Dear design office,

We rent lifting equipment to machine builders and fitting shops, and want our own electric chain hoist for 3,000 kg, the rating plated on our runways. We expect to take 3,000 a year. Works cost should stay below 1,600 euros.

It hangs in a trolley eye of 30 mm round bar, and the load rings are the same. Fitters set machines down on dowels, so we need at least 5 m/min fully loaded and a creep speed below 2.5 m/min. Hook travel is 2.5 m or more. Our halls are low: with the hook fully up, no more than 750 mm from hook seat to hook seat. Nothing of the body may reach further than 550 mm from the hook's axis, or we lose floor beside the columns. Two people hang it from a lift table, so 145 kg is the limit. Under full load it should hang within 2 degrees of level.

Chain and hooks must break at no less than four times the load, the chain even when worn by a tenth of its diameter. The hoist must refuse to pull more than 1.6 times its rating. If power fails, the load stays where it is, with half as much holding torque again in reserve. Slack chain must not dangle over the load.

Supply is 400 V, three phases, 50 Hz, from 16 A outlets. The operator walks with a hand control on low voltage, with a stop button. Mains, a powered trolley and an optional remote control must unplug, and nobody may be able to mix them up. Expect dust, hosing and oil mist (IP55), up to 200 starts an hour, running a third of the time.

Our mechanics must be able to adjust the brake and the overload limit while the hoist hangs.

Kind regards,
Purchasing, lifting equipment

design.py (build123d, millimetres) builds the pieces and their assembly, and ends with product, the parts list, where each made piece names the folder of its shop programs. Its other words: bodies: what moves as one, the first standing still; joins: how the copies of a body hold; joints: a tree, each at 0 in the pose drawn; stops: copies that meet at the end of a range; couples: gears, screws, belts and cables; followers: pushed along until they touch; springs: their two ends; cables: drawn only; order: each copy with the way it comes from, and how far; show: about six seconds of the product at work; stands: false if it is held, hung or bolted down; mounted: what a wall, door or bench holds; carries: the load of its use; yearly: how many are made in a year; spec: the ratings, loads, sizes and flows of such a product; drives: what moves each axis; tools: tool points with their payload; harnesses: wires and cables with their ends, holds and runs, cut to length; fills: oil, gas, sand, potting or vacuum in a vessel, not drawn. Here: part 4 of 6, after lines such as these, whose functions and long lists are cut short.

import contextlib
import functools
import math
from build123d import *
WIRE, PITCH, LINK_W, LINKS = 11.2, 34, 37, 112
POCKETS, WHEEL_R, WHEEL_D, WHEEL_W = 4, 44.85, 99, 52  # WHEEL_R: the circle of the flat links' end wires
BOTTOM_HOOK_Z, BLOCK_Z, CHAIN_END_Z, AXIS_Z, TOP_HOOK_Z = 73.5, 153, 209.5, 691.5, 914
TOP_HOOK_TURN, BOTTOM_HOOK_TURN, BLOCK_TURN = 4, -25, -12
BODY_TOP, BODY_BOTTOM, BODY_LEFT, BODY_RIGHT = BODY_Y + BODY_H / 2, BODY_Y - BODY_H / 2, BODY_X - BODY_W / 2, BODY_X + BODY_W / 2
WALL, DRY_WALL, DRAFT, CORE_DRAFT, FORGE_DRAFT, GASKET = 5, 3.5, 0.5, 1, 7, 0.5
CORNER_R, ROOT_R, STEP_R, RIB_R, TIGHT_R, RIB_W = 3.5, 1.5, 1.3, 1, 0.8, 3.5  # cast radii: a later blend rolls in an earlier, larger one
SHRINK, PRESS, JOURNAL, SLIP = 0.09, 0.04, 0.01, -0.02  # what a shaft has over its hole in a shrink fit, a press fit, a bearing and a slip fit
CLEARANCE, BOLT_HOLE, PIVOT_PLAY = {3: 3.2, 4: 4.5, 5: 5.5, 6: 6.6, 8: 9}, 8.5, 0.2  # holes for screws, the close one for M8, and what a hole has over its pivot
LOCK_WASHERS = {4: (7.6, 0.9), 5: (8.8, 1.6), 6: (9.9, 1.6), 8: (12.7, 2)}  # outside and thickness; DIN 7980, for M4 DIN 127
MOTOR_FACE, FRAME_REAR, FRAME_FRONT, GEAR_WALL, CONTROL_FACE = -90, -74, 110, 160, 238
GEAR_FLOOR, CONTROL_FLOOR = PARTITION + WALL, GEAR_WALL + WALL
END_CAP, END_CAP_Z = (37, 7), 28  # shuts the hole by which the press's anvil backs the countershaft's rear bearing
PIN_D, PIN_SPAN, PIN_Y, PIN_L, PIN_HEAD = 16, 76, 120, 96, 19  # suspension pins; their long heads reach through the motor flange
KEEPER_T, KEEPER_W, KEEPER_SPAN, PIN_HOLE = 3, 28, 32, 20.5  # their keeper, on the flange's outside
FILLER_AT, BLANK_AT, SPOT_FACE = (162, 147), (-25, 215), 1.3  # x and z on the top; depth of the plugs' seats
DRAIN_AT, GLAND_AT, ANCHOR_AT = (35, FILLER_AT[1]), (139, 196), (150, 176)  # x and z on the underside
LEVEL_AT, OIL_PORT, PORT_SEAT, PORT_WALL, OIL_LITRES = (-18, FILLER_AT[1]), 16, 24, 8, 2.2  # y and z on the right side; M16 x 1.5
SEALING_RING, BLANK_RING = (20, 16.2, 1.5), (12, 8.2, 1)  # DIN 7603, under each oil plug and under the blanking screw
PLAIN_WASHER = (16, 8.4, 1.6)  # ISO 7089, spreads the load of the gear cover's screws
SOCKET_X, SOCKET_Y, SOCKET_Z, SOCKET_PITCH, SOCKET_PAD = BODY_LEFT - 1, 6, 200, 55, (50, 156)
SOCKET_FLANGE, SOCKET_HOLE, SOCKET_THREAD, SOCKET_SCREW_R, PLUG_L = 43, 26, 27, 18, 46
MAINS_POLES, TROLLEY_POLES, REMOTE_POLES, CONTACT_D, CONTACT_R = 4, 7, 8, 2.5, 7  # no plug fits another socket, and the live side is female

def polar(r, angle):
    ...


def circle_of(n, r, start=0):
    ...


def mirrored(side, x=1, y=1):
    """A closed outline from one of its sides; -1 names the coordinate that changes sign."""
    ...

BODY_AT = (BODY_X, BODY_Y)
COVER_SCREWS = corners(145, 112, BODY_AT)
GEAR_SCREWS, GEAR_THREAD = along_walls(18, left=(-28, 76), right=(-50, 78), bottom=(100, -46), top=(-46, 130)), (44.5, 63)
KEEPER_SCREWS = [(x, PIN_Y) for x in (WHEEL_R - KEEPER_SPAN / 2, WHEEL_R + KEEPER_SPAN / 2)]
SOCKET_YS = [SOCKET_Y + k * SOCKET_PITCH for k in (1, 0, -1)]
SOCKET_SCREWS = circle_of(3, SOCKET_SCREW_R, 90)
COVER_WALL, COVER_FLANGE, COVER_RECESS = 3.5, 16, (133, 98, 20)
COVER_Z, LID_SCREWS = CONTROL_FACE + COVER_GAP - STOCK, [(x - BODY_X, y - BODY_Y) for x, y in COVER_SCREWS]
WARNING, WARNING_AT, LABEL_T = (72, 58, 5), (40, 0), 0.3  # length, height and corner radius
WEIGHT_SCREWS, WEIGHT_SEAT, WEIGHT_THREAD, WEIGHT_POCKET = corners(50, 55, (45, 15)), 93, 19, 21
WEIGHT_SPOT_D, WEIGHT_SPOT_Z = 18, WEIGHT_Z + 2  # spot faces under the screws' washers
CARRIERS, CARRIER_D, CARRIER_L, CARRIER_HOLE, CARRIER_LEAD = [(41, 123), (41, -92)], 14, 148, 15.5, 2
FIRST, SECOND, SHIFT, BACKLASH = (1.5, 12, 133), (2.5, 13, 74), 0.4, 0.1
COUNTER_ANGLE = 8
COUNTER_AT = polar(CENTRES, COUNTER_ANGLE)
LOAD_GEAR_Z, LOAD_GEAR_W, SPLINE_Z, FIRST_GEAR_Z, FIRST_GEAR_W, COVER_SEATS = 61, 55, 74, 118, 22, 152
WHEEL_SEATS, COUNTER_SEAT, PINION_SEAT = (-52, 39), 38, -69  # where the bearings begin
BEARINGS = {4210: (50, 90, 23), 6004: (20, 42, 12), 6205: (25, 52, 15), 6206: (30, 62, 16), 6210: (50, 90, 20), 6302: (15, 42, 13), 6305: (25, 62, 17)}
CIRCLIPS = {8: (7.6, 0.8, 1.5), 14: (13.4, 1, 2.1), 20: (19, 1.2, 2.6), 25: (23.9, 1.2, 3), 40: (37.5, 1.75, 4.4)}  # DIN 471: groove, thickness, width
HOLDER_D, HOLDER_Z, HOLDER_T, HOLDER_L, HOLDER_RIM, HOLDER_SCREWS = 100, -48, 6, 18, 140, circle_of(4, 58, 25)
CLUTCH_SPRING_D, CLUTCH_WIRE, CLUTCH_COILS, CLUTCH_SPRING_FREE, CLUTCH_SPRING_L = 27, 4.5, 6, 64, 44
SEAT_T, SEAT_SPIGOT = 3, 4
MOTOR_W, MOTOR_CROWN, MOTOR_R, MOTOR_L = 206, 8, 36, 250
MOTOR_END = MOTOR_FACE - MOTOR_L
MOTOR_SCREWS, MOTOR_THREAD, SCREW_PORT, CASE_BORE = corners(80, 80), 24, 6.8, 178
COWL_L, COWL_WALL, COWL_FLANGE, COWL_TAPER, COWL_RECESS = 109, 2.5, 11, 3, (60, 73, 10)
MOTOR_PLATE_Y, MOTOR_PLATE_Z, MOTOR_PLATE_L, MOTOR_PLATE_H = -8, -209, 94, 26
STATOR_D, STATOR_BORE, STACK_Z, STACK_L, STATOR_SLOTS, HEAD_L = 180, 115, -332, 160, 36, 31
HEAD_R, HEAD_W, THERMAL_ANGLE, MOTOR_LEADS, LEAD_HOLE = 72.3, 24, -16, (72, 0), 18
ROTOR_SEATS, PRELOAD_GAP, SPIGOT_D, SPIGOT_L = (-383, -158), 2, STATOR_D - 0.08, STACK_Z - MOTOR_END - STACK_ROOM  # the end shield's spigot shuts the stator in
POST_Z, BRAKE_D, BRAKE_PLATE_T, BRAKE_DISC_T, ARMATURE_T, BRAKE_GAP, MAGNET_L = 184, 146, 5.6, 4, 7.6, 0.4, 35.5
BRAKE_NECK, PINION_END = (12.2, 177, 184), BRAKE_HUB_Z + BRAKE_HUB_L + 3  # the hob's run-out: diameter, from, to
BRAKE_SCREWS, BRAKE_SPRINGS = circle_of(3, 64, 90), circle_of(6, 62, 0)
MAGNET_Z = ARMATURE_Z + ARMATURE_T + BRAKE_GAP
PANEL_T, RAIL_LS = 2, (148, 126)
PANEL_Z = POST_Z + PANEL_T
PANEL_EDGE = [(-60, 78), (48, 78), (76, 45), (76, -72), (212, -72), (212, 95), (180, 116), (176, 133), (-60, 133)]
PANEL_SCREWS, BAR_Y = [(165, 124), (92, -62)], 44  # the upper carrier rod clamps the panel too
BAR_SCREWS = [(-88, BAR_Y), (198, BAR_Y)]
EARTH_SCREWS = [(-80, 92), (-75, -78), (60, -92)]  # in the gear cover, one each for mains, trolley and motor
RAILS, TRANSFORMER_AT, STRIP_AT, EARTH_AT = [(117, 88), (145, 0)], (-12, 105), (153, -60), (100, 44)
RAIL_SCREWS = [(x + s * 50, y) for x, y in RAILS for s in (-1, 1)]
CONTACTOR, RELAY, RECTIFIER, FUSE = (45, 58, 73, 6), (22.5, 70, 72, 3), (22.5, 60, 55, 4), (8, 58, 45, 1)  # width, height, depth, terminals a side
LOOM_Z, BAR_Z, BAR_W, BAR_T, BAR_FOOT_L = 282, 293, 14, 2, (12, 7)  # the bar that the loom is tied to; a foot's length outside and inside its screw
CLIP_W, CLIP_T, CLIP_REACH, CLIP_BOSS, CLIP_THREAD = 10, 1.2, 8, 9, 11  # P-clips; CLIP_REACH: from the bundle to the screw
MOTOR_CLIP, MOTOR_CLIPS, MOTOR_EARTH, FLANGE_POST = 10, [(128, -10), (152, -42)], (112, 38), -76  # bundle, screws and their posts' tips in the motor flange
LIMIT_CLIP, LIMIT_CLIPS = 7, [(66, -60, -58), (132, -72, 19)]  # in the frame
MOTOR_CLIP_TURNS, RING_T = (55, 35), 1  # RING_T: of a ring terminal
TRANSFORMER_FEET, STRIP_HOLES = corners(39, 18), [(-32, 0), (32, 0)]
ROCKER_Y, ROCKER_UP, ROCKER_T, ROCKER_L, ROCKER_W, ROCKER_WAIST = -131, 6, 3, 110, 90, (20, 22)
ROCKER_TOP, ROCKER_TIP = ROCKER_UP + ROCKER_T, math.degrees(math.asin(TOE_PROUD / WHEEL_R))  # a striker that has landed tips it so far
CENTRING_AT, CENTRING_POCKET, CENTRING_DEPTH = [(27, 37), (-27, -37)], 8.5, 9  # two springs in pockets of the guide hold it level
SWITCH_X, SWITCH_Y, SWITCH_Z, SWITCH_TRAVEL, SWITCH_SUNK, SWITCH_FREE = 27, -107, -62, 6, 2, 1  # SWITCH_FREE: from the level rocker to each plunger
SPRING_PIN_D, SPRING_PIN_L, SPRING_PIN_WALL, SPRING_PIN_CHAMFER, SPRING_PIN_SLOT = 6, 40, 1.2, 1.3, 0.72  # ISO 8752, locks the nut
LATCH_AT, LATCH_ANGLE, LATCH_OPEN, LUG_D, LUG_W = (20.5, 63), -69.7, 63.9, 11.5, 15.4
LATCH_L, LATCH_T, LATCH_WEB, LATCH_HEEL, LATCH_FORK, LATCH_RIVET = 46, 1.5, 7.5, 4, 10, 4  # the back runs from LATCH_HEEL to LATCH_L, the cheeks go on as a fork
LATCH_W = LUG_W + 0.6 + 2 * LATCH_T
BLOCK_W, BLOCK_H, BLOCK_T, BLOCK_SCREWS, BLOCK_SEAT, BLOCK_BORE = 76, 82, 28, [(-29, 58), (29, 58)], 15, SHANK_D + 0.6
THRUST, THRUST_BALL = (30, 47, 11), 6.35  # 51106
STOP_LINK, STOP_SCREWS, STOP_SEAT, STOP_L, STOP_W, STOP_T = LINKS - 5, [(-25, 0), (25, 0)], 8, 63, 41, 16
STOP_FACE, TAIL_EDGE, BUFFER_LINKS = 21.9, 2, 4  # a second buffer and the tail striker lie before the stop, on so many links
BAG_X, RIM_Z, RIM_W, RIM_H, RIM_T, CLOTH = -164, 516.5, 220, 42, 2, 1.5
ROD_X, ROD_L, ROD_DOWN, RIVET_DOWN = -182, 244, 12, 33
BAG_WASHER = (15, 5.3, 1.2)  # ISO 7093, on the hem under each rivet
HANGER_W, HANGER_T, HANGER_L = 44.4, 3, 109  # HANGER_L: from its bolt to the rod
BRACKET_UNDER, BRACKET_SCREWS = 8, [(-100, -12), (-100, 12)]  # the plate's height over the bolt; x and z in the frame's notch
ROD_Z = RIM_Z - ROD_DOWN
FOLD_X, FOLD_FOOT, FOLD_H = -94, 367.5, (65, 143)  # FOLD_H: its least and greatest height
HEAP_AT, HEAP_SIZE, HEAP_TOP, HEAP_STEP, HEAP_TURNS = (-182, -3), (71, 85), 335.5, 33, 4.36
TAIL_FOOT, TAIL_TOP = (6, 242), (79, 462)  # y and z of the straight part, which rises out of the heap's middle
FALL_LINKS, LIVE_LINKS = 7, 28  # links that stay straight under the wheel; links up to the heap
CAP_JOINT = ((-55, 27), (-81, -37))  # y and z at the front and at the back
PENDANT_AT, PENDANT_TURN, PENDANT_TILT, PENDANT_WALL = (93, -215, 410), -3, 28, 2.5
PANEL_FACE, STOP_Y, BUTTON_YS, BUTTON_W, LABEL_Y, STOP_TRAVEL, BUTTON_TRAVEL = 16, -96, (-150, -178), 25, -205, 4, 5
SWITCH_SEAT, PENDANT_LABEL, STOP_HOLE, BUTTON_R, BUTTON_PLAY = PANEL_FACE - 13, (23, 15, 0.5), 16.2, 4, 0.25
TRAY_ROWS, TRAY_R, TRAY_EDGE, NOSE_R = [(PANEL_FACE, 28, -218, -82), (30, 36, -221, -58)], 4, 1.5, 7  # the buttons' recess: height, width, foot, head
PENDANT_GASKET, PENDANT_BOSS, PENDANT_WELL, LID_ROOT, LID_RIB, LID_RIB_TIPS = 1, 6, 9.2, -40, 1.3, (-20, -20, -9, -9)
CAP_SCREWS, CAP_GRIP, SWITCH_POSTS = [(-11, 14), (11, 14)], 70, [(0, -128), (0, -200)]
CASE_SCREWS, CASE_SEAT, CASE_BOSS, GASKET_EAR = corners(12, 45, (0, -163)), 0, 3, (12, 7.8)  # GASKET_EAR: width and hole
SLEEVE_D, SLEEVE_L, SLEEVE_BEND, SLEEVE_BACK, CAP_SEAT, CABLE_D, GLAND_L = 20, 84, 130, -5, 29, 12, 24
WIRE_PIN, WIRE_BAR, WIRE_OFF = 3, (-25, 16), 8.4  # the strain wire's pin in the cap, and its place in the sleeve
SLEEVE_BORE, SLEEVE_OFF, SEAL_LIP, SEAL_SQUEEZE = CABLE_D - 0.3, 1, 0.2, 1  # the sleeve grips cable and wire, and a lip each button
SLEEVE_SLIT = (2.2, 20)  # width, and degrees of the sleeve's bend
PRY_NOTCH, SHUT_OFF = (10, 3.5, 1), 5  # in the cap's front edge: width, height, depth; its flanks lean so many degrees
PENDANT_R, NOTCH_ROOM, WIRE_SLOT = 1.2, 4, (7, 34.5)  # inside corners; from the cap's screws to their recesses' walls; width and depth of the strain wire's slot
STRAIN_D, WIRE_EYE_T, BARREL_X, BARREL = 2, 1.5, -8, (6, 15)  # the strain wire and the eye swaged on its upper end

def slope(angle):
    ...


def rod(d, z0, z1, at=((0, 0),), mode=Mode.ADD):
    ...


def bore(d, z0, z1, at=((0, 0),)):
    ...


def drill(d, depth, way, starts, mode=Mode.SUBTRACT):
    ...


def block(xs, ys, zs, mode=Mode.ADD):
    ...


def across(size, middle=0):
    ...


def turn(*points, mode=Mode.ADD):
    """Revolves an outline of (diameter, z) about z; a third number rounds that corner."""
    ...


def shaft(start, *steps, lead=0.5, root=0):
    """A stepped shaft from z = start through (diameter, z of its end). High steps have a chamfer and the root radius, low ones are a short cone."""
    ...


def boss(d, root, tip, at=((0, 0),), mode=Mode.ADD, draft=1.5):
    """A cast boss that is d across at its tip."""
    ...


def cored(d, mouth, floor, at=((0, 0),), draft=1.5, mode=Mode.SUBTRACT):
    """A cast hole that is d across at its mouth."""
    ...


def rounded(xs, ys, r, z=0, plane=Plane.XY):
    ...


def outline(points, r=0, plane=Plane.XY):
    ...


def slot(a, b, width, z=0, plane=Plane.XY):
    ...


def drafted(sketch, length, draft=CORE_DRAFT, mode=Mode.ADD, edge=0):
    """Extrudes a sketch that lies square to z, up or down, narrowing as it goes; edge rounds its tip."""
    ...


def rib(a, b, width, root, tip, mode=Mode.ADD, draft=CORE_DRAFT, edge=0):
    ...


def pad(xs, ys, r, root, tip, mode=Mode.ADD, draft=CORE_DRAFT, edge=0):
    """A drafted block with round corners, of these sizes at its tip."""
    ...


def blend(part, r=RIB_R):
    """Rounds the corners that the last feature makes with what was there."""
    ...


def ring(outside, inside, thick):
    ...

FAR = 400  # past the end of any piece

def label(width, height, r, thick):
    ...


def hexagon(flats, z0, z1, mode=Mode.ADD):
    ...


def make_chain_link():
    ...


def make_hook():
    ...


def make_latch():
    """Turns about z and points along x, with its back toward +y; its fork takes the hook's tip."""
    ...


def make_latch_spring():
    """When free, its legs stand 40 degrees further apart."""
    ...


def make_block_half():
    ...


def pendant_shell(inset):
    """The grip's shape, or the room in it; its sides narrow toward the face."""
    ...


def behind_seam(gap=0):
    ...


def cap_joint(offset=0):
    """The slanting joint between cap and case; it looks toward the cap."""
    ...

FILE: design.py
def tray(more):
    """The buttons' recess, grown by a wall."""
    with BuildPart(mode=Mode.PRIVATE) as recess:
        loft([rounded(across(width + 2 * more), (foot - more, head + ramp * more), TRAY_R + more, z - sunk * more)
              for (z, width, foot, head), sunk, ramp in zip(TRAY_ROWS, (1, 0), (1, -1))])
        fillet(recess.edges().group_by(Axis.Z)[0], PENDANT_R)
    add(recess.part, mode=Mode.SUBTRACT)


@functools.cache
def pendant_case():
    with BuildPart() as case:
        pendant_shell(0)
        fillet(case.faces().sort_by(Axis.Y)[0].edges(), NOSE_R)
        tray(0)
        blend(case, TRAY_EDGE)
        with BuildPart(mode=Mode.SUBTRACT) as inside:
            pendant_shell(PENDANT_WALL)
            fillet(inside.faces().sort_by(Axis.Y)[0].edges(), NOSE_R - PENDANT_WALL)
            tray(PENDANT_WALL)
            blend(inside, PENDANT_R)
        split(bisect_by=cap_joint(), keep=Keep.BOTTOM)
    return case.part, inside.part


def pendant_front_moulding():
    case, inside = pendant_case()
    with BuildPart() as front:
        boss(PENDANT_BOSS, PANEL_FACE, CASE_BOSS, CASE_SCREWS, draft=1)
        boss(PENDANT_BOSS, PANEL_FACE, SWITCH_SEAT, SWITCH_POSTS, draft=1)
        for x, z in CAP_SCREWS:
            rib((x, -CAP_GRIP), (x, 0), 5.6, 28, z - 3, draft=0.6)
        add(inside, mode=Mode.INTERSECT)
        split(bisect_by=cap_joint(), keep=Keep.BOTTOM)
        add(case)
        add(behind_seam(), mode=Mode.SUBTRACT)
        bore(STOP_HOLE, PANEL_FACE - PENDANT_WALL, PANEL_FACE, [(0, STOP_Y)])
        for y in BUTTON_YS:
            window = rounded(*(across(BUTTON_W + 2 * BUTTON_PLAY, middle) for middle in (0, y)), BUTTON_R + BUTTON_PLAY, PANEL_FACE)
            extrude(window, 2 * PENDANT_WALL, both=True, mode=Mode.SUBTRACT)
        for mouth, places in ((CASE_BOSS, CASE_SCREWS), (SWITCH_SEAT, SWITCH_POSTS)):
            cored(2.4, mouth, PANEL_FACE - 2, places, DRAFT)
    return front.part


def make_pendant_front():
    with BuildPart() as front:
        add(pendant_front_moulding())
        drill(2.3, CAP_GRIP, (0, -1, 0), [(x, 0, z) for x, z in CAP_SCREWS])
    return front.part


def make_pendant_back():
    case, inside = pendant_case()
    with BuildPart() as back:
        add(case)
        add(behind_seam(PENDANT_GASKET), mode=Mode.INTERSECT)
        with BuildPart():
            boss(PENDANT_WELL, LID_ROOT, CASE_BOSS, CASE_SCREWS, draft=0.7)
            for (x, y), tip in zip(CASE_SCREWS, LID_RIB_TIPS):  # they reach past the joint, and locate gasket and case
                rib((x, y), (3 * x, y), LID_RIB, LID_ROOT, tip, draft=0.7)
            add(inside, mode=Mode.INTERSECT)
        boss(PENDANT_BOSS, LID_ROOT, CASE_SEAT, CASE_SCREWS, Mode.SUBTRACT, 0.7)
        bore(CLEARANCE[3], CASE_SEAT, CASE_BOSS, CASE_SCREWS)
    return back.part


def make_lid_gasket():
    with BuildPart() as strip:
        add(pendant_case()[0])
        add(behind_seam(), mode=Mode.INTERSECT)
        add(behind_seam(PENDANT_GASKET), mode=Mode.SUBTRACT)
    return strip.part


def make_cap_gasket():
    """It has the outline of the case's mouth, and two ears that go round the cap's screw tubes."""
    joint = cap_joint()
    mouth = joint.to_local_coords(pendant_case()[0].faces().filter_by(joint)[0])
    tubes = [tuple(joint.to_local_coords(joint.intersect(Axis((x, 0, z), (0, 1, 0)))))[:2] for x, z in CAP_SCREWS]
    with BuildPart() as frame:
        with BuildSketch():
            add([slot((x, y), (3 * x, y), GASKET_EAR[0]) for x, y in tubes])
            add(Face(mouth.outer_wire()), mode=Mode.INTERSECT)
            add(mouth)
        extrude(amount=PENDANT_GASKET)
        bore(GASKET_EAR[1], 0, PENDANT_GASKET, tubes)
    return frame.part


def cap_notches():
    """The two screws' recesses and the strain wire's slot."""
    x, z = (v - NOTCH_ROOM for v in CAP_SCREWS[1])
    with BuildPart(mode=Mode.PRIVATE) as notches:
        for xs in ((-40, -x), (x, 40)):
            pad(xs, (z, 40), 3, -1, CAP_SEAT, draft=0.6, edge=PENDANT_R)
        pad(across(WIRE_SLOT[0]), (z, 40), 1.5, -1, WIRE_SLOT[1], draft=0.6, edge=PENDANT_R)
    add(notches.part, rotation=(90, 0, 0), mode=Mode.SUBTRACT)


def notch_walls():
    """What the walls of those three take out of the cap's room."""
    half, seat, floor = (v + PENDANT_WALL for v in (WIRE_SLOT[0] / 2, CAP_SEAT, WIRE_SLOT[1]))
    back = Plane((0, -seat, CAP_SCREWS[1][1] - NOTCH_ROOM - PENDANT_WALL), z_dir=(0, slope(0.6), 1))
    with BuildPart(mode=Mode.PRIVATE) as walls:
        extrude(outline(mirrored([(half, -floor), (half + 0.2, -seat), (40, -seat), (40, 10)], x=-1), PENDANT_WALL), 40, (0, 0, 1))
        split(bisect_by=back)
        fillet(walls.faces().sort_by(Axis.Z)[0].edges(), 2)
    add(walls.part, mode=Mode.SUBTRACT)


def pry_notch():
    """What the mould's core takes out of the cap's front edge; it narrows toward the cap's top."""
    (y, z), (wide, high, deep) = CAP_JOINT[0], PRY_NOTCH
    ends = ((y - high, (2 * high + PENDANT_GASKET) * slope(SHUT_OFF)), (y + high + PENDANT_GASKET, 0))
    with BuildPart() as notch:
        loft([outline(mirrored([(wide / 2 + more, z - deep), (wide / 2 + more, z + 2 * deep + more)], x=-1), plane=Plane.XZ.offset(-at)) for at, more in ends])
    return notch.part


def pendant_cap_moulding():
    with BuildPart() as tubes:  # they bear on the case when the gasket is squeezed
        boss(PENDANT_BOSS, CAP_SEAT + 1, CAP_GRIP, CAP_SCREWS, draft=0.6)
        cored(4.2, CAP_GRIP, CAP_SEAT + 1, CAP_SCREWS, 0.6)
    with BuildPart() as cap:
        pendant_shell(0)
        fillet(cap.edges().group_by(Axis.Y)[-1], 2)
        cap_notches()
        with BuildPart(mode=Mode.SUBTRACT) as inside:
            pendant_shell(PENDANT_WALL)
            fillet(inside.edges().group_by(Axis.Y)[-1], ROOT_R)
            notch_walls()
            blend(inside, PENDANT_R)
        split(bisect_by=cap_joint(PENDANT_GASKET))
        add(tubes.part, rotation=(90, 0, 0))
        split(bisect_by=cap_joint())
        drill(CLEARANCE[3], CAP_GRIP, (0, -1, 0), [(x, 0, z) for x, z in CAP_SCREWS])
        drill(SLEEVE_D - 4, PENDANT_WALL, (0, -1, 0), [(0, 0, SLEEVE_BACK)])
        add(pry_notch(), mode=Mode.SUBTRACT)
    return cap.part


def make_pendant_cap():
    with BuildPart() as cap:
        add(pendant_cap_moulding())
        drill(WIRE_PIN - 0.05, 20, (1, 0, 0), [(-10, *WIRE_BAR)])
    return cap.part


def sleeve_top():
    """The sleeve bends upright from the leaning pendant: its upper end and direction, in the pendant's coordinates."""
    up = Vector(0, *polar(1, PENDANT_TILT))
    bend = Vector(0, 0, SLEEVE_BACK + SLEEVE_BEND) + Vector(0, *polar(SLEEVE_BEND, PENDANT_TILT - 90))
    return bend, bend + up * (SLEEVE_L - SLEEVE_BEND * math.radians(PENDANT_TILT)), up


def make_cable_sleeve():
    bend, top, _ = sleeve_top()
    start = (0, 0, SLEEVE_BACK)
    with BuildPart() as sleeve:
        with BuildLine() as path:
            TangentArc(start, bend, tangent=(0, 1, 0))
            Line(bend, top)
        with BuildSketch(Plane(start, x_dir=(0, 0, 1), z_dir=(0, 1, 0))):
            with Locations((SLEEVE_OFF, 0)):
                Circle(SLEEVE_D / 2)
            Circle(SLEEVE_BORE / 2, mode=Mode.SUBTRACT)
            with Locations((WIRE_OFF, 0)):
                Circle(STRAIN_D / 2 - 0.05, mode=Mode.SUBTRACT)
        sweep(path=path.line)
        drill(SLEEVE_D - 4, PENDANT_WALL, (0, -1, 0), [start], Mode.ADD)
        drill(SLEEVE_D - 1, 3, (0, -1, 0), [(0, -PENDANT_WALL, SLEEVE_BACK)], Mode.ADD)
        drill(SLEEVE_BORE, 8, (0, -1, 0), [start])
        with BuildSketch(Plane(start, x_dir=(0, 0, 1), z_dir=(0, 1, 0))):  # the slit by which the wire leaves for its pin
            with Locations((WIRE_OFF - STRAIN_D / 2, 0)):
                Rectangle(SLEEVE_D / 2, SLEEVE_SLIT[0], align=(Align.MIN, Align.CENTER))
        revolve(axis=Axis((0, 0, SLEEVE_BACK + SLEEVE_BEND), (1, 0, 0)), revolution_arc=SLEEVE_SLIT[1], mode=Mode.SUBTRACT)
    return sleeve.part


def make_button_seal():
    """Squeezed between the switch block, at z = 0, and the case; a lip wipes each button"""
    high, pitch = PANEL_FACE - PENDANT_WALL - SWITCH_SEAT - 2 + SEAL_SQUEEZE, BUTTON_YS[0] - BUTTON_YS[1]
    with BuildPart() as seal:
        drafted(rounded(across(BUTTON_W + 5), across(BUTTON_W + pitch + 5), BUTTON_R + 2.5), high)
        for y in across(pitch):
            lip, window = (rounded(across(BUTTON_W + 2 * more), across(BUTTON_W + 2 * more, y), BUTTON_R + more) for more in (-SEAL_LIP, 0.5))
            drafted(window, high - 2, mode=Mode.SUBTRACT)
            extrude(lip, high, mode=Mode.SUBTRACT)
    return seal.part


def make_pendant_label():
    return label(*PENDANT_LABEL, LABEL_T)


def make_panel():
    feet = [(TRANSFORMER_AT[0] + x, TRANSFORMER_AT[1] + y) for x, y in TRANSFORMER_FEET]
    with BuildPart() as panel:
        extrude(outline(PANEL_EDGE, 5), PANEL_T)
        bore(CLEARANCE[5], 0, PANEL_T, PANEL_SCREWS + BAR_SCREWS[1:])
        bore(BOLT_HOLE, 0, PANEL_T, CARRIERS[:1])
        bore(4, 0, PANEL_T, RAIL_SCREWS + feet + [EARTH_AT])
        bore(2.5, 0, PANEL_T, [(STRIP_AT[0] + x, STRIP_AT[1]) for x, _ in STRIP_HOLES])
    return panel.part


def make_loom_bar():
    """A bridge across the control room; its feet lie on z = 0."""
    (left, _), (right, _), (out, toe), high = *BAR_SCREWS, BAR_FOOT_L, BAR_Z - PANEL_Z
    with BuildPart() as bar:
        for more, mode in ((BAR_T, Mode.ADD), (0, Mode.SUBTRACT)):
            extrude(rounded((left - out - more, right + out + more), (BAR_T - more, high + more), BAR_T + more, plane=Plane.XZ), BAR_W / 2, both=True, mode=mode)
        block((left + toe, right - toe), across(FAR), across(high), Mode.SUBTRACT)
        bore(CLEARANCE[5], 0, FAR, [(left, 0), (right, 0)])  # the upper holes let the key through
    return bar.part


# Bought parts

def make_cap_screw(d, length):
    head, key = {4: (7, 3), 5: (8.5, 4), 6: (10, 5), 8: (13, 6)}[d]
    with BuildPart() as screw:
        turn((0, -length), (d - 1.2, -length), (d, 0.6 - length), (d, 0), (head, 0), (head, 0.9 * d), (0.9 * head, d), (0, d))
        hexagon(key, 0.45 * d, d, Mode.SUBTRACT)
    return screw.part


def make_pan_screw(d, length, point=0.4):
    head, high = {2.5: (5, 2.1), 2.9: (5.5, 2.4), 3: (5.6, 2.4), 4: (8, 3.1)}[d]
    with BuildPart() as screw:
        turn((0, -length), (max(d - 2 * point, 0.6), -length), (d, point - length), (d, 0), (head, 0), (head, 0.5 * high), (0.6 * head, high), (0, high))
        with Locations((0, 0, high)):
            for angle in (0, 90):
                Box(0.5 * head, 0.7, high, rotation=(0, 0, angle), mode=Mode.SUBTRACT)
    return screw.part


def make_lock_nut(d):
    flats, high, top = {6: (10, 5.2, 7), 8: (13, 6.8, 9.2)}[d]
    with BuildPart() as nut:
        hexagon(flats, 0, high)
        turn((0, high), (0.94 * flats, high), (0.8 * flats, top), (0, top))
        bore(d, 0, top)
    return nut.part


def make_nut(d, flats, high):
    with BuildPart() as nut:
        hexagon(flats, 0, high)
        bore(d, 0, high)
    return nut.part


def make_p_clip(d):
    """About its screw; the bundle runs along y."""
    x, r = -d / 2 - CLIP_REACH, d / 2 + CLIP_T
    with BuildPart() as clip:
        drill(2 * r, CLIP_W, (0, 1, 0), [(x, -CLIP_W / 2, r)], Mode.ADD)
        block((x, CLIP_W / 2), across(CLIP_W), (0, 2 * CLIP_T))
        fillet(clip.edges().filter_by(Axis.Z).group_by(Axis.X)[-1], 0.4 * CLIP_W)
        drill(d, CLIP_W, (0, 1, 0), [(x, -CLIP_W / 2, r)])
        bore(4.4, 0, 2 * CLIP_T)
    return clip.part


def make_lock_washer(d):
    outside, thick = LOCK_WASHERS[d]
    with BuildPart() as washer:
        add(ring(outside, d + 0.1, thick))
        block((0, outside), across(0.5), (0, thick), Mode.SUBTRACT)
    return washer.part


def make_plain_washer():
    return ring(*PLAIN_WASHER)


def make_bag_washer():
    return ring(*BAG_WASHER)


def make_sealing_ring():
    return ring(*SEALING_RING)


def make_blanking_ring():
    return ring(*BLANK_RING)


def make_grommet():
    """A push-in grommet: a flange on one side of the wall, a tapered lip on the other."""
    inside, lip, flange = LEAD_HOLE - 5, LEAD_HOLE + 2, LEAD_HOLE + 4
    with BuildPart() as grommet:
        turn((inside, -3), (LEAD_HOLE - 1, -3), (lip, 0), (LEAD_HOLE, 0), (LEAD_HOLE, WALL), (flange, WALL), (flange, WALL + 2, 1.5), (inside, WALL + 2, 1.5))
    return grommet.part


def make_pin(d, length):
    with BuildPart() as pin:
        shaft(0, (d, length), lead=d / 10)
    return pin.part


def make_spring_pin():
    with BuildPart() as pin:
        with Locations((0, 0, -SPRING_PIN_L / 2)):
            Cylinder(SPRING_PIN_D / 2, SPRING_PIN_L)
            chamfer(pin.edges().filter_by(GeomType.CIRCLE), SPRING_PIN_CHAMFER, 0.5 * SPRING_PIN_WALL)
            Cylinder(SPRING_PIN_D / 2 - SPRING_PIN_WALL, SPRING_PIN_L, mode=Mode.SUBTRACT)
        with Locations((0, -SPRING_PIN_D / 2, -SPRING_PIN_L / 2)):
            Box(SPRING_PIN_SLOT, SPRING_PIN_D, SPRING_PIN_L, mode=Mode.SUBTRACT)
    return pin.part


def make_threaded_rod(d, length):
    with BuildPart() as part:
        shaft(-length, (d, 0), lead=0.6)
    return part.part


def make_key(key):
    width, height, length, _ = key
    with BuildPart() as part:
        extrude(slot((-(length - width) / 2, 0), ((length - width) / 2, 0), width), height)
    return part.part


def make_circlip(d):
    floor, thick, width = CIRCLIPS[d]
    with BuildPart() as clip:
        rod(floor + 1.6 * width, 0, thick, [(0, 0.2 * width)])
        lugs = [(s * 1.2 * width, -floor / 2 - 0.6 * width) for s in (-1, 1)]
        rod(1.6 * width, 0, thick, lugs)
        bore(floor, 0, thick)
        bore(0.6 * width, 0, thick, lugs)
        block(across(width), (-FAR, 0), (0, thick), Mode.SUBTRACT)
    return clip.part


def make_bore_circlip():
    with BuildPart() as clip:
        rod(93.5, 0, 3)
        bore(81, 0, 3, [(0, -1.3)])
        rod(10, 0, 3, [(-14, -39), (14, -39)])
        bore(3.5, 0, 3, [(-14, -39), (14, -39)])
        block(across(19), (-FAR, 0), (0, 3), Mode.SUBTRACT)
    return clip.part


def make_inner_ring(number):
    inside, outside, width = BEARINGS[number]
    shoulder, r = inside + 0.32 * (outside - inside), 0.6 if number % 1000 < 200 else 1
    with BuildPart() as part:
        turn((inside, 0, r), (shoulder, 0), (shoulder, width), (inside, width, r))
    return part.part


def make_outer_ring(number):
    inside, outside, width = BEARINGS[number]
    lip, r = inside + 0.32 * (outside - inside) + 0.6, 0.6 if number % 1000 < 200 else 1
    with BuildPart() as part:
        turn((lip, 0), (outside, 0, r), (outside, width, r), (lip, width))
    return part.part


def thrust_washer(inside, outside):
    with BuildPart() as washer:
        add(ring(outside, inside, (THRUST[2] - 0.55 * THRUST_BALL) / 2))
        fillet(washer.edges().group_by(Axis.Z)[0], 0.6)
        with Locations((0, 0, THRUST[2] / 2 + 0.02 * THRUST_BALL - 0.02)):
            Torus(sum(THRUST[:2]) / 4, 0.52 * THRUST_BALL, mode=Mode.SUBTRACT)
    return washer.part


def make_thrust_housing_washer():
    return thrust_washer(THRUST[0] + 2, THRUST[1])


def make_thrust_shaft_washer():
    return Location((0, 0, THRUST[2]), (180, 0, 0)) * thrust_washer(THRUST[0], THRUST[1] - 0.2)


def make_thrust_balls():
    middle = sum(THRUST[:2]) / 2
    with BuildPart() as balls:
        rod(middle + 1.16 * THRUST_BALL, *across(0.35 * THRUST_BALL))
        bore(middle - 1.16 * THRUST_BALL, *across(THRUST_BALL))
        with PolarLocations(middle / 2, 17):
            Sphere(THRUST_BALL / 2)
    return Pos(0, 0, THRUST[2] / 2) * balls.part


def make_shaft_seal(d, outside, width):
    """DIN 3760 A; the open side looks along z, toward the oil."""
    h = outside - d
    with BuildPart() as seal:
        turn((outside - 1, 0), (outside, 0.7), (outside, width), (d + 0.72 * h, width), (d + 0.72 * h, 0.28 * width), (d + 0.6 * width, 0.28 * width),
             (d + 0.7 * width, 0.95 * width), (d + 0.46 * width, 0.95 * width), (d, 0.72 * width), (d + 0.44 * width, 0))
    return seal.part


def make_end_cap():
    """For a DIN 3760 seat; the open side looks along z, toward the oil."""
    d, width = END_CAP
    with BuildPart() as cap:
        turn((0, 0), (d - 1, 0), (d, 0.7), (d, width - 0.7), (d - 1, width), (d - 4, width), (d - 4, 2, 1), (0, 2))
    return cap.part


def make_wave_washer():
    return ring(51.5, 43, PRELOAD_GAP)  # the room that it fills; 3.5 high when free


def make_thermal_switch():
    with BuildPart() as switch:
        shaft(0, (9, 4.5), lead=0.8)
    return switch.part


def make_filler_plug():
    with BuildPart() as plug:
        shaft(-12, (16, 0), (21, 3))
        hexagon(19, 3, 11)
        turn((0, -12), (24, -12), (24, 9), (18, 11), (0, 11), mode=Mode.INTERSECT)
    return plug.part


def make_drain_plug():
    with BuildPart() as plug:
        shaft(-12, (16, 0), (21, 3))
        hexagon(8, -4.5, 3, Mode.SUBTRACT)
    return plug.part


def make_core_plug():
    with BuildPart() as plug:
        turn((0, 0), (PIN_D + SHRINK, 0, 1.6), (PIN_D + SHRINK, 5), (PIN_D - 2, 5), (PIN_D - 2, 1, 0.6), (0, 1))
    return plug.part


def make_blanking_screw():
    with BuildPart() as screw:
        shaft(-10, (8, 1), lead=0.6)
        hexagon(13, 0, 5.3)
    return screw.part


def make_bag_rivet():
    grip = RIM_T + 2 * CLOTH + BAG_WASHER[2]
    with BuildPart() as rivet:
        turn((0, 1.5), (6, 1.2), (9.5, 0.5), (9.5, 0), (5, 0), (5, -grip), (9.5, -grip), (8.5, -grip - 1.2), (3.5, -grip - 1.2), (3.5, -2), (0, -2))
    return rivet.part


def make_latch_rivet():
    head, high = 1.75 * LATCH_RIVET, 0.6 * LATCH_RIVET
    r = head ** 2 / (8 * high) + high / 2
    with BuildPart() as rivet:
        with Locations((0, 0, high - r), (0, 0, r - high - LATCH_W)):
            Sphere(r)
        block(across(FAR), across(FAR), (-LATCH_W, 0), Mode.SUBTRACT)
        rod(LATCH_RIVET, -LATCH_W, 0)
    return rivet.part


def make_drive_rivet():
    with BuildPart() as rivet:
        turn((0, 1.6), (3, 1.2), (4.6, 0), (2.5, 0), (2.5, -4.5), (1.8, -5), (0, -5))
    return rivet.part


def make_socket(poles, male):
    with BuildPart() as socket:
        shaft(-17, (SOCKET_HOLE - 0.6, 0), (SOCKET_FLANGE, 2.5), (SOCKET_THREAD, 13))
        bore(22, 3, 13)
        block(across(2), (9.5, 12), (3, 13))  # key
        bore(CLEARANCE[3], 0, 2.5, SOCKET_SCREWS)
        rod(CONTACT_D, *((3, 11) if male else (-6, 3)), circle_of(poles, CONTACT_R), Mode.ADD if male else Mode.SUBTRACT)
    return socket.part


def make_plug(poles, male):
    with BuildPart() as plug:
        shaft(6, (31, 12), (29.5, 18), (25, 25), (26.5, 35), (19, PLUG_L - 1))
        with PolarLocations(15.8, 24):  # grip of the coupling ring
            Box(1.4, 1.4, 24, mode=Mode.SUBTRACT)
        bore(SOCKET_THREAD, 6, 13)
        rod(21.8, 3.5, 13)
        block(across(2.4), (9.3, 12), (3, 13), Mode.SUBTRACT)
        rod(CONTACT_D, *((-5, 3.5) if male else (3.5, 12)), circle_of(poles, CONTACT_R), Mode.ADD if male else Mode.SUBTRACT)
        extrude(rounded(across(8), across(28), 3, PLUG_L - 9), 7)  # cable clamp
        drill(5, 12, (1, 0, 0), [(-6, y, PLUG_L - 5.5) for y in across(22)], Mode.ADD)
        drill(4.5, 14.5, (1, 0, 0), [(0, 0, 30)], Mode.ADD)
        with Locations((14.5, 0, 30), *[(6, y, PLUG_L - 5.5) for y in across(22)]):  # slots in the screws' heads
            Box(2, 0.8, 5.2, mode=Mode.SUBTRACT)
        bore(CABLE_D + 0.4, PLUG_L - 3, PLUG_L)
    return plug.part


def cap_ring():
    rod(SOCKET_FLANGE + 1, -1, 0)
    bore(SOCKET_HOLE, -1, 0)
    bore(CLEARANCE[3], -1, 0, SOCKET_SCREWS)


def make_dust_cap():
    """Pushed over the socket's thread; it has a thumb tab, and a strap to the gasket."""
    grip, rim = SOCKET_THREAD - 1.2, (SOCKET_FLANGE + 1) / 2
    with BuildPart() as cap:
        turn((grip, 5.5), (35, 5.5), (35, 14.5), (33, 16), (30, 16), (29, 15), (0, 15), (0, 13), (grip, 13))
        extrude(rounded((15, rim + 1), across(11), 3.5, 11.5), 3)
        extrude(outline([(-17, 14.5), (-rim - 1.5, 14.5), (-rim - 1.5, -1), (-rim, -1), (-rim, 13), (-17, 13)], plane=Plane.XZ), 4, both=True)
        for edge, r in zip(cap.edges().filter_by(Axis.Y).filter_by_position(Axis.Z, 12, 15).sort_by(Axis.X), (4.5, 3)):
            fillet(edge, r)
    return cap.part


def make_bridge_plug():
    """Goes straight into the socket, under the cap, and closes the stop loop while no remote control is plugged in"""
    with BuildPart() as plug:
        rod(21.8, 3, 7)
        block(across(2.4), (9.3, 12), (3, 7), Mode.SUBTRACT)
        extrude(rounded(across(12), across(3), 1, 7), 6)  # grip
        rod(CONTACT_D, -5, 3, circle_of(REMOTE_POLES, CONTACT_R)[:2])
    return plug.part


def make_socket_gasket():
    with BuildPart() as part:
        cap_ring()
    return part.part


def make_hanging_cap():
    """The socket's gasket, with the cap that hangs behind the plug on its strap."""
    with BuildPart() as cap:
        cap_ring()
        with BuildPart():
            drill(35, 9, (-1, 0, 0), [(-23, 0, 24)], Mode.ADD)
            drill(SOCKET_THREAD, 7, (1, 0, 0), [(-32, 0, 24)])
        block((-22, -17), across(8), (-1, 0))
        block((-22.1, -21.6), across(8), (-1, 1.5))
        block((-25, -21.6), across(8), (0.5, 1.5))
        block((-25, -23), across(8), (0.5, 9))
    return cap.part


def make_gland():
    with BuildPart() as gland:
        turn((0, -8), (20, -8), (20, 0), (23, 0), (23, 18), (20, 22), (15, GLAND_L), (0, GLAND_L))
        hexagon(24, 0, 5)
        hexagon(24, 7, 16)
        bore(CABLE_D + 0.2, -8, GLAND_L)
    return gland.part


def make_wire_eye():
    tongue = [(-3.6, 0), (-4.5, 0), (BARREL_X - WIRE_EYE_T / 2, 4.2), *[(x, BARREL[0]) for x in across(WIRE_EYE_T, BARREL_X)],
              (BARREL_X + WIRE_EYE_T / 2, 4.8), (-3.9, WIRE_EYE_T), (-3.6, WIRE_EYE_T)]
    with BuildPart() as eye:
        add(ring(10, 5.3, WIRE_EYE_T))
        extrude(outline(tongue, plane=Plane.XZ), 2, both=True)
        rod(4.5, *BARREL, [(BARREL_X, 0)])
        bore(STRAIN_D, BARREL[0] + 1, BARREL[1], [(BARREL_X, 0)])
    return eye.part


def make_rail(length):
    side = [(13.5, 0), (13.5, 6.5), (17.5, 6.5), (17.5, 7.5), (12.5, 7.5), (12.5, 1)]
    with BuildPart() as rail:  # EN 60715, 35 x 7.5
        extrude(outline(mirrored(side, x=-1), plane=Plane.YZ), length / 2, both=True)
        bore(CLEARANCE[4], 0, 1, [(x - RAILS[0][0], 0) for x, _ in RAIL_SCREWS[:2]])
    return rail.part


def make_rail_device(width, height, depth, poles):
    """Its lips take the flanges of a rail whose face lies on z = 5.5."""
    shoulder = 0.7 * depth + 5.5
    with BuildPart() as case:
        block(across(width), across(height), (0, shoulder))
        block(across(width), across(0.6 * height), (0, depth + 5.5))
        block(across(FAR), across(32), (0, 5.5), Mode.SUBTRACT)
        block(across(FAR), across(35.2), (4.3, 5.5), Mode.SUBTRACT)
        with Locations((0, 0, shoulder - 10)), GridLocations(width / poles, height, poles, 2):
            Box(4, 16, 5, mode=Mode.SUBTRACT)
        with Locations((0, 0, shoulder)), GridLocations(width / poles, 0.8 * height, poles, 2):
            Cylinder(2.2, 6, mode=Mode.SUBTRACT)
    return case.part


def make_end_stop():
    with BuildPart() as stop:
        block(across(6), across(44), (0, 33))
        block(across(FAR), across(33.8), (0, 5.5), Mode.SUBTRACT)
        block(across(FAR), across(35), (4.5, 5.5), Mode.SUBTRACT)
    return stop.part


def make_transformer():
    with BuildPart() as transformer:
        block(across(88), across(48), (0, 1.5))
        block(across(66), across(55), (16, 46))
        extrude(rounded(across(44), across(33), 5), 62)
        for s in (-1, 1):
            block(across(1.5, s * 32), across(48), (0, 16))
        block(across(44), across(14), (62, 74))
        bore(CLEARANCE[4], 0, 1.5, TRANSFORMER_FEET)
    return transformer.part


def make_terminal_strip():
    with BuildPart() as strip:
        block(across(95), across(5), (0, 2.5))
        with GridLocations(8, 1, 12, 1):
            Box(7, 16.5, 6.5, align=(Align.CENTER, Align.CENTER, Align.MIN))
        with GridLocations(8, 9.6, 12, 2):
            Cylinder(3, 13, align=(Align.CENTER, Align.CENTER, Align.MIN))
        drill(2.8, 20, (0, 1, 0), [(8 * k - 44, -10, 3.4) for k in range(12)])
        bore(2.7, 0, 13, STRIP_HOLES)
    return strip.part


def make_limit_switch():
    """Its bush and plunger point along z."""
    with BuildPart() as switch:
        block(across(49), across(17.5), (-24, 0))
        rod(12, 0, 10.5)
        bore(7.1, -6, 10.5)
    return switch.part


def make_limit_plunger():
    with BuildPart() as plunger:
        rod(7, 0, SWITCH_Y - ROCKER_Y - ROCKER_TOP - SWITCH_FREE)
        fillet(plunger.edges().group_by(Axis.Z)[-1], 3)
    return plunger.part


def make_switch_nut():
    with BuildPart() as nut:
        hexagon(15, 0, 2.5)
        bore(12, 0, 2.5)
    return nut.part


def make_stop_button():
    with BuildPart() as body:
        extrude(rounded(across(BUTTON_W), across(BUTTON_W), 5), 4)
        rod(16, -28, 0)
        bore(12.2, -6, 4)
    return body.part


def make_stop_button_nut():
    return ring(20, 16, 4)


def make_stop_mushroom():
    with BuildPart() as head:
        turn((0, -1), (12, -1), (12, 8), (28, 8), (27, 23, 1.5), (14, 24), (0, 24))
    return head.part


def make_button_switch():
    """About the middle between its two buttons, with the pendant's face on z = 0."""
    middle, seat = sum(BUTTON_YS) / 2, SWITCH_SEAT - PANEL_FACE
    with BuildPart() as switch:
        block(across(30), across(60), (seat - 18, seat + 2))
        block(across(10), across(80), (seat - 2, seat))
        bore(CLEARANCE[3], seat - 2, seat, [(x, y - middle) for x, y in SWITCH_POSTS])
        bore(10.2, seat - 8, 0, [(0, y - middle) for y in BUTTON_YS])
    return switch.part


def make_button():
    with BuildPart() as button:
        extrude(rounded(across(BUTTON_W), across(BUTTON_W), BUTTON_R, -6), 14)
        fillet(button.edges().group_by(Axis.Z)[-1], 2)
        extrude(rounded(across(13), across(14), 4.5, 8), 0.6)
        rod(10, -16, -6)
    return button.part


# The lie of the chain. Its links turn on each other about the end wires of the flat links, here called pins.

def chain_track(fold):
    """x and z of the way from the hook over the wheel to the heap; the slack hangs straight, and buckles sideways by fold where it lands."""
    track = [(0, 0), *((x - WHEEL_R, AXIS_Z + z) for x, z in circle_of(120, WHEEL_R)[:61]), (-2 * WHEEL_R, AXIS_Z + ROCKER_Y - 20)]
    height = min(FOLD_H[0] + fold, FOLD_H[1])
    stations = [(FOLD_X, FOLD_FOOT + height), (FOLD_X - fold, FOLD_FOOT + 0.46 * height), (FOLD_X, FOLD_FOOT)]
    for (x0, z0), (x1, z1) in zip(stations, stations[1:]):
        pull = height / 6.5 + fold / 2.8
        for t in (k / 24 for k in range(24)):
            track.append((x0 + (x1 - x0) * t * t * (3 - 2 * t), z0 + (z1 - z0) * t * t * (3 - 2 * t) - 3 * pull * t * (1 - t) * (1 - 2 * t)))
    return track + [stations[-1], (FOLD_X, -FAR)]


def pins_along(track, rise):
    pins, k = [(0, CHAIN_END_Z + WIRE + rise)], 1
    for link in range(LIVE_LINKS + 1):
        chord = PITCH + WIRE if link % 2 else PITCH - WIRE - 0.04
        while math.dist(track[k], pins[-1]) < chord:
            k += 1
        (ax, az), (bx, bz), (px, pz) = track[k - 1], track[k], pins[-1]
        length = math.dist(track[k - 1], track[k])
        ux, uz = (bx - ax) / length, (bz - az) / length
        reach = (px - ax) * ux + (pz - az) * uz + math.sqrt(chord ** 2 - ((px - ax) * uz - (pz - az) * ux) ** 2)
        pins.append((ax + reach * ux, az + reach * uz))
    return pins


@functools.cache
def chain_pins(rise):
    """The pins with the hook raised by rise: the fold takes up what the wheel draws in."""
    low, high = 0, 200
    while high - low > 0.005:
        fold = (low + high) / 2
        pins = pins_along(chain_track(fold), rise)
        low, high = (fold, high) if pins[LIVE_LINKS][1] < FOLD_FOOT else (low, fold)
    return pins


def link_leans(rise):
    """The angle of each link about y, from straight up."""
    pins = chain_pins(rise)
    return [(math.degrees(math.atan2(b[0] - a[0], b[1] - a[1])) - 30) % 360 - 330 for a, b in zip(pins, pins[1:])]


def heap_track():
    """The rest of the chain lies in turns round the bag, and its tail rises to the rod."""
    track = []
    for k in range(round(72 * HEAP_TURNS)):
        x, y = polar(1, -30 - 5 * k)
        r = (x ** 4 + y ** 4) ** -0.25
        track.append(Vector(HEAP_AT[0] + HEAP_SIZE[0] * r * x, HEAP_AT[1] + HEAP_SIZE[1] * r * y, HEAP_TOP - HEAP_STEP * k / 72))
    foot, top = (Vector(ROD_X, *at) for at in (TAIL_FOOT, TAIL_TOP))
    bend = Edge.make_bezier(track[-1], track[-1] + (track[-1] - track[-2]).normalized() * 45, foot - (top - foot).normalized() * 75, foot)
    return track + [edge @ (k / 100) for edge in (bend, Edge.make_line(foot, top), Edge.make_line(top, top + (0, 0, 200))) for k in range(1, 101)]

@functools.cache
def link_places():
    pins = chain_pins(0)
    places = [Pos((a[0] + b[0]) / 2, 0, (a[1] + b[1]) / 2) * Rot(0, lean, 0) * Rot(0, 0, 90 * (k % 2))
              for k, (a, b, lean) in enumerate(zip(pins, pins[1:], link_leans(0)))]
    places[0] *= Rot(0, 0, BLOCK_TURN)
    places[-1] *= Pos(0, 0, -3)  # the heap's first link lies slack
    track = heap_track()
    while len(places) < LINKS:
        end = (PITCH - WIRE) / 2 - (0.4 if len(places) < STOP_LINK else 0.02)  # the tail hangs taut
        joint = places[-1] * Pos(0, 0, PITCH / 2)
        while (track[0] - joint.position).length < PITCH:
            track.pop(0)
        aim = (joint.inverse() * Pos(track[0])).position
        bend, swing = math.degrees(math.atan2(aim.X, aim.Z)), -math.degrees(math.atan2(aim.Y, math.hypot(aim.X, aim.Z)))
        place = places[-1] * Pos(0, 0, end) * Rot(0, bend, 0) * Pos(0, 0, WIRE) * Rot(swing, 0, 0) * Pos(0, 0, end) * Rot(0, 0, 90)
        # lying links roll onto their edges; hanging ones turn square to the rod
        toward, period = (Vector(*polar(1, 90 * (LINKS - len(places)))), 180) if Plane(place).z_dir.Z > 0.3 else (Vector(0, 0, 1), 90)
        way = (place.inverse() * Pos(place.position + toward)).position
        roll = math.degrees(math.atan2(way.Y, way.X)) % period - period / 2
        straight = STOP_LINK - BUFFER_LINKS < len(places) <= STOP_LINK + 1
        places.append(places[-1] * Pos(0, 0, 2 * end + WIRE) * Rot(0, 0, 90) if straight else place * Rot(0, 0, max(-7, min(7, roll))))
    return [place * Rot(90, 0, 0) for place in places]


# Places

LEFT, RIGHT, FRONT, BACK, DOWN, UP = [-1, 0, 0], [1, 0, 0], [0, -1, 0], [0, 1, 0], [0, 0, -1], [0, 0, 1]
FLIP = Rot(180, 0, 0)


def facing(at, way, x_dir=None):
    return Plane(tuple(at), x_dir=x_dir, z_dir=tuple(way)).location


DRIVE = facing((-WHEEL_R, 0, AXIS_Z), FRONT, (1, 0, 0))


def station(z, at=(0, 0), spin=0):
    return DRIVE * Pos(*at, z) * Rot(0, 0, spin)


def on_top(at, y):
    return DRIVE * facing((at[0], y, at[1]), (0, 1, 0), (1, 0, 0))


def on_left(x, y, z):
    return DRIVE * facing((x, y, z), LEFT, (0, 0, 1))


def in_keyseat(d, key):
    return facing((d / 2 - key[3], 0, 0), (1, 0, 0), (0, 0, 1))


def wheel_spin():
    """A pocket lies under the first flat link on the wheel."""
    pins = chain_pins(0)
    (ax, az), (bx, bz) = next(pins[k:k + 2] for k in range(1, LIVE_LINKS, 2) if pins[k][1] >= AXIS_Z)
    return math.degrees(math.atan2((az + bz) / 2 - AXIS_Z, (ax + bx) / 2 + WHEEL_R))


def meshed(stage, line, gear_spin):
    """The spin of a pinion that stands at the angle line from its gear."""
    return (line + 180 + (180 + (line - gear_spin) * stage[2]) / stage[1]) % (360 / stage[1])


WHEEL_SPIN = wheel_spin()
COUNTER_SPIN = meshed(SECOND, COUNTER_ANGLE, WHEEL_SPIN)
PINION_SPIN = meshed(FIRST, COUNTER_ANGLE + 180, COUNTER_SPIN)
WHEEL, COUNTER, PINION = station(0, spin=WHEEL_SPIN), station(0, COUNTER_AT, COUNTER_SPIN), station(0, spin=PINION_SPIN)
OPEN_BEARINGS = {6205: station(COVER_SEATS, COUNTER_AT), 6210: station(WHEEL_SEATS[1]), 6302: station(COVER_SEATS), 6305: station(COUNTER_SEAT, COUNTER_AT)}  # in the oil
SEALED_BEARINGS = {6004: station(PINION_SEAT), 6205: station(ROTOR_SEATS[0]), 6206: station(ROTOR_SEATS[1]), 4210: station(WHEEL_SEATS[0])}
CLUTCH_NUT_Z = PINION_END + 2 * SEAT_T + CLUTCH_SPRING_L
SLOTS = [station(STACK_Z, spin=k * 360 / STATOR_SLOTS) for k in range(STATOR_SLOTS)]
THERMAL = station(STACK_Z + STACK_L + HEAD_L, polar(HEAD_R, THERMAL_ANGLE))
COVER = station(COVER_Z, BODY_AT)
SOCKETS = [on_left(SOCKET_X - 1, y, SOCKET_Z) for y in SOCKET_YS]
GLAND = on_top(GLAND_AT, BODY_BOTTOM + 2) * FLIP
ANCHOR = on_top(ANCHOR_AT, BODY_BOTTOM + SPOT_FACE) * FLIP
MOTOR_PLATE = on_left(-MOTOR_W / 2, MOTOR_PLATE_Y, MOTOR_PLATE_Z)
MOUTH, ROCKER = Pos(-WHEEL_R, 0, AXIS_Z + BODY_BOTTOM), Pos(-WHEEL_R, 0, AXIS_Z + ROCKER_Y)
CENTRING = [ROCKER * Pos(*at, ROCKER_TOP) for at in CENTRING_AT]
SWITCHES = [on_top((s * SWITCH_X, SWITCH_Z), SWITCH_Y) * FLIP for s in (1, -1)]  # upper and lower limit
UPPER_RAIL, LOWER_RAIL = (station(PANEL_Z + 2, at) for at in RAILS)
STRIP, TRANSFORMER = station(PANEL_Z, STRIP_AT), station(PANEL_Z, TRANSFORMER_AT)
# K0 main, K1 up, K2 down, K3 speed
DEVICES = {"K0": ("Contactor-1", LOWER_RAIL * Pos(-34.5, 0), CONTACTOR), "K1": ("Contactor-2", UPPER_RAIL * Pos(-45, 0), CONTACTOR),
           "K2": ("Contactor-3", UPPER_RAIL, CONTACTOR), "K3": ("Speed contactor-1", UPPER_RAIL * Pos(45, 0), CONTACTOR),
           "B": ("Phase relay-1", LOWER_RAIL * Pos(-0.75, 0), RELAY), "G": ("Brake rectifier-1", LOWER_RAIL * Pos(21.75, 0), RECTIFIER),
           **{f"F{k}": (f"Fuse terminal-{k}", LOWER_RAIL * Pos(29 + 8 * k, 0), FUSE) for k in (1, 2, 3)}}
HOOKS = [Rot(0, 0, TOP_HOOK_TURN) * facing((0, 0, TOP_HOOK_Z), FRONT, (-1, 0, 0)), Rot(0, 0, BOTTOM_HOOK_TURN) * facing((0, 0, BOTTOM_HOOK_Z), FRONT, (1, 0, 0))]
PIVOTS = [hook * Pos(*LATCH_AT) for hook in HOOKS]
BLOCK_HALVES = [facing((0, 0, BLOCK_Z), FRONT, (1, 0, 0)) * Rot(0, BLOCK_TURN + a, 0) for a in (0, 180)]
END_STOP = link_places()[STOP_LINK]
BUFFERS = [Pos(0, 0, BLOCK_Z + BLOCK_H), END_STOP * facing((0, -STOP_FACE, 0), (0, -1, 0), (1, 0, 0))]
MOTOR_CLIP_PLACES = [station(FLANGE_POST, at, angle) for at, angle in zip(MOTOR_CLIPS, MOTOR_CLIP_TURNS)]
LIMIT_CLIP_PLACES = [station(tip, (x, y), 90) * FLIP for x, y, tip in LIMIT_CLIPS]
BAG, HANGER = Pos(BAG_X, 0, RIM_Z), Pos(ROD_X, 0, ROD_Z + HANGER_L)
PENDANT = Pos(*PENDANT_AT) * Rot(0, 0, PENDANT_TURN) * Rot(90 - PENDANT_TILT, 0, 0)
STOP_BUTTON, *BUTTONS = (PENDANT * Pos(0, y, PANEL_FACE) for y in (STOP_Y, *BUTTON_YS))
OIL_PORTS = [on_top(FILLER_AT, BODY_TOP - SPOT_FACE), on_top(DRAIN_AT, BODY_BOTTOM + SPOT_FACE) * FLIP, on_left(BODY_RIGHT - SPOT_FACE, *LEVEL_AT) * FLIP]
FILLER, DRAIN, LEVEL = (place * Pos(0, 0, SEALING_RING[2]) for place in OIL_PORTS)
# Socket screws on lock washers: thread, seats
LOCKED = {
    "Gear cover": (8, [station(CONTROL_FLOOR + PLAIN_WASHER[2], at) for at in GEAR_SCREWS]),
    "Control cover": (6, [station(COVER_Z + COVER_FLANGE, at) for at in COVER_SCREWS]),
    "Motor": (8, [station(MOTOR_FACE + WALL, at) for at in MOTOR_SCREWS]),
    "Cowl": (8, [station(MOTOR_END - COWL_FLANGE, at) * FLIP for at in MOTOR_SCREWS]),
    "Holder": (8, [station(HOLDER_Z - HOLDER_T, at) * FLIP for at in HOLDER_SCREWS]),
    "Brake": (8, [station(MAGNET_Z + MAGNET_L, at) for at in BRAKE_SCREWS]),
    "Panel": (5, [station(PANEL_Z, at) for at in PANEL_SCREWS]),
    "Bracket": (6, [on_top(at, ROD_Z + HANGER_L + BRACKET_UNDER - AXIS_Z) * FLIP for at in BRACKET_SCREWS]),
    "Keeper": (6, [station(MOTOR_FACE - GASKET - KEEPER_T, at) * FLIP for at in KEEPER_SCREWS]),
    "Weight": (8, [COVER * Pos(*at, WEIGHT_SPOT_Z) * FLIP for at in WEIGHT_SCREWS]),
    "Bar": (5, [station(PANEL_Z + BAR_T, at) for at in BAR_SCREWS]),
    "Earth": (5, [station(POST_Z + RING_T, at) for at in EARTH_SCREWS]),
    "Motor earth": (5, [station(FLANGE_POST + RING_T, MOTOR_EARTH)]),
}
cap_screw, pan_screw, lock_nut, lock_washer, circlip = map(functools.cache, (make_cap_screw, make_pan_screw, make_lock_nut, make_lock_washer, make_circlip))


def washers(name):
    d, seats = LOCKED[name]
    return [seat * lock_washer(d) for seat in seats]


def screws(name, length):
    d, seats = LOCKED[name]
    return [seat * Pos(0, 0, LOCK_WASHERS[d][1]) * cap_screw(d, length) for seat in seats]


if __name__ == "__main__":
    link, hook, latch, latch_spring, block_half = make_chain_link(), make_hook(), make_latch(), make_latch_spring(), make_block_half()
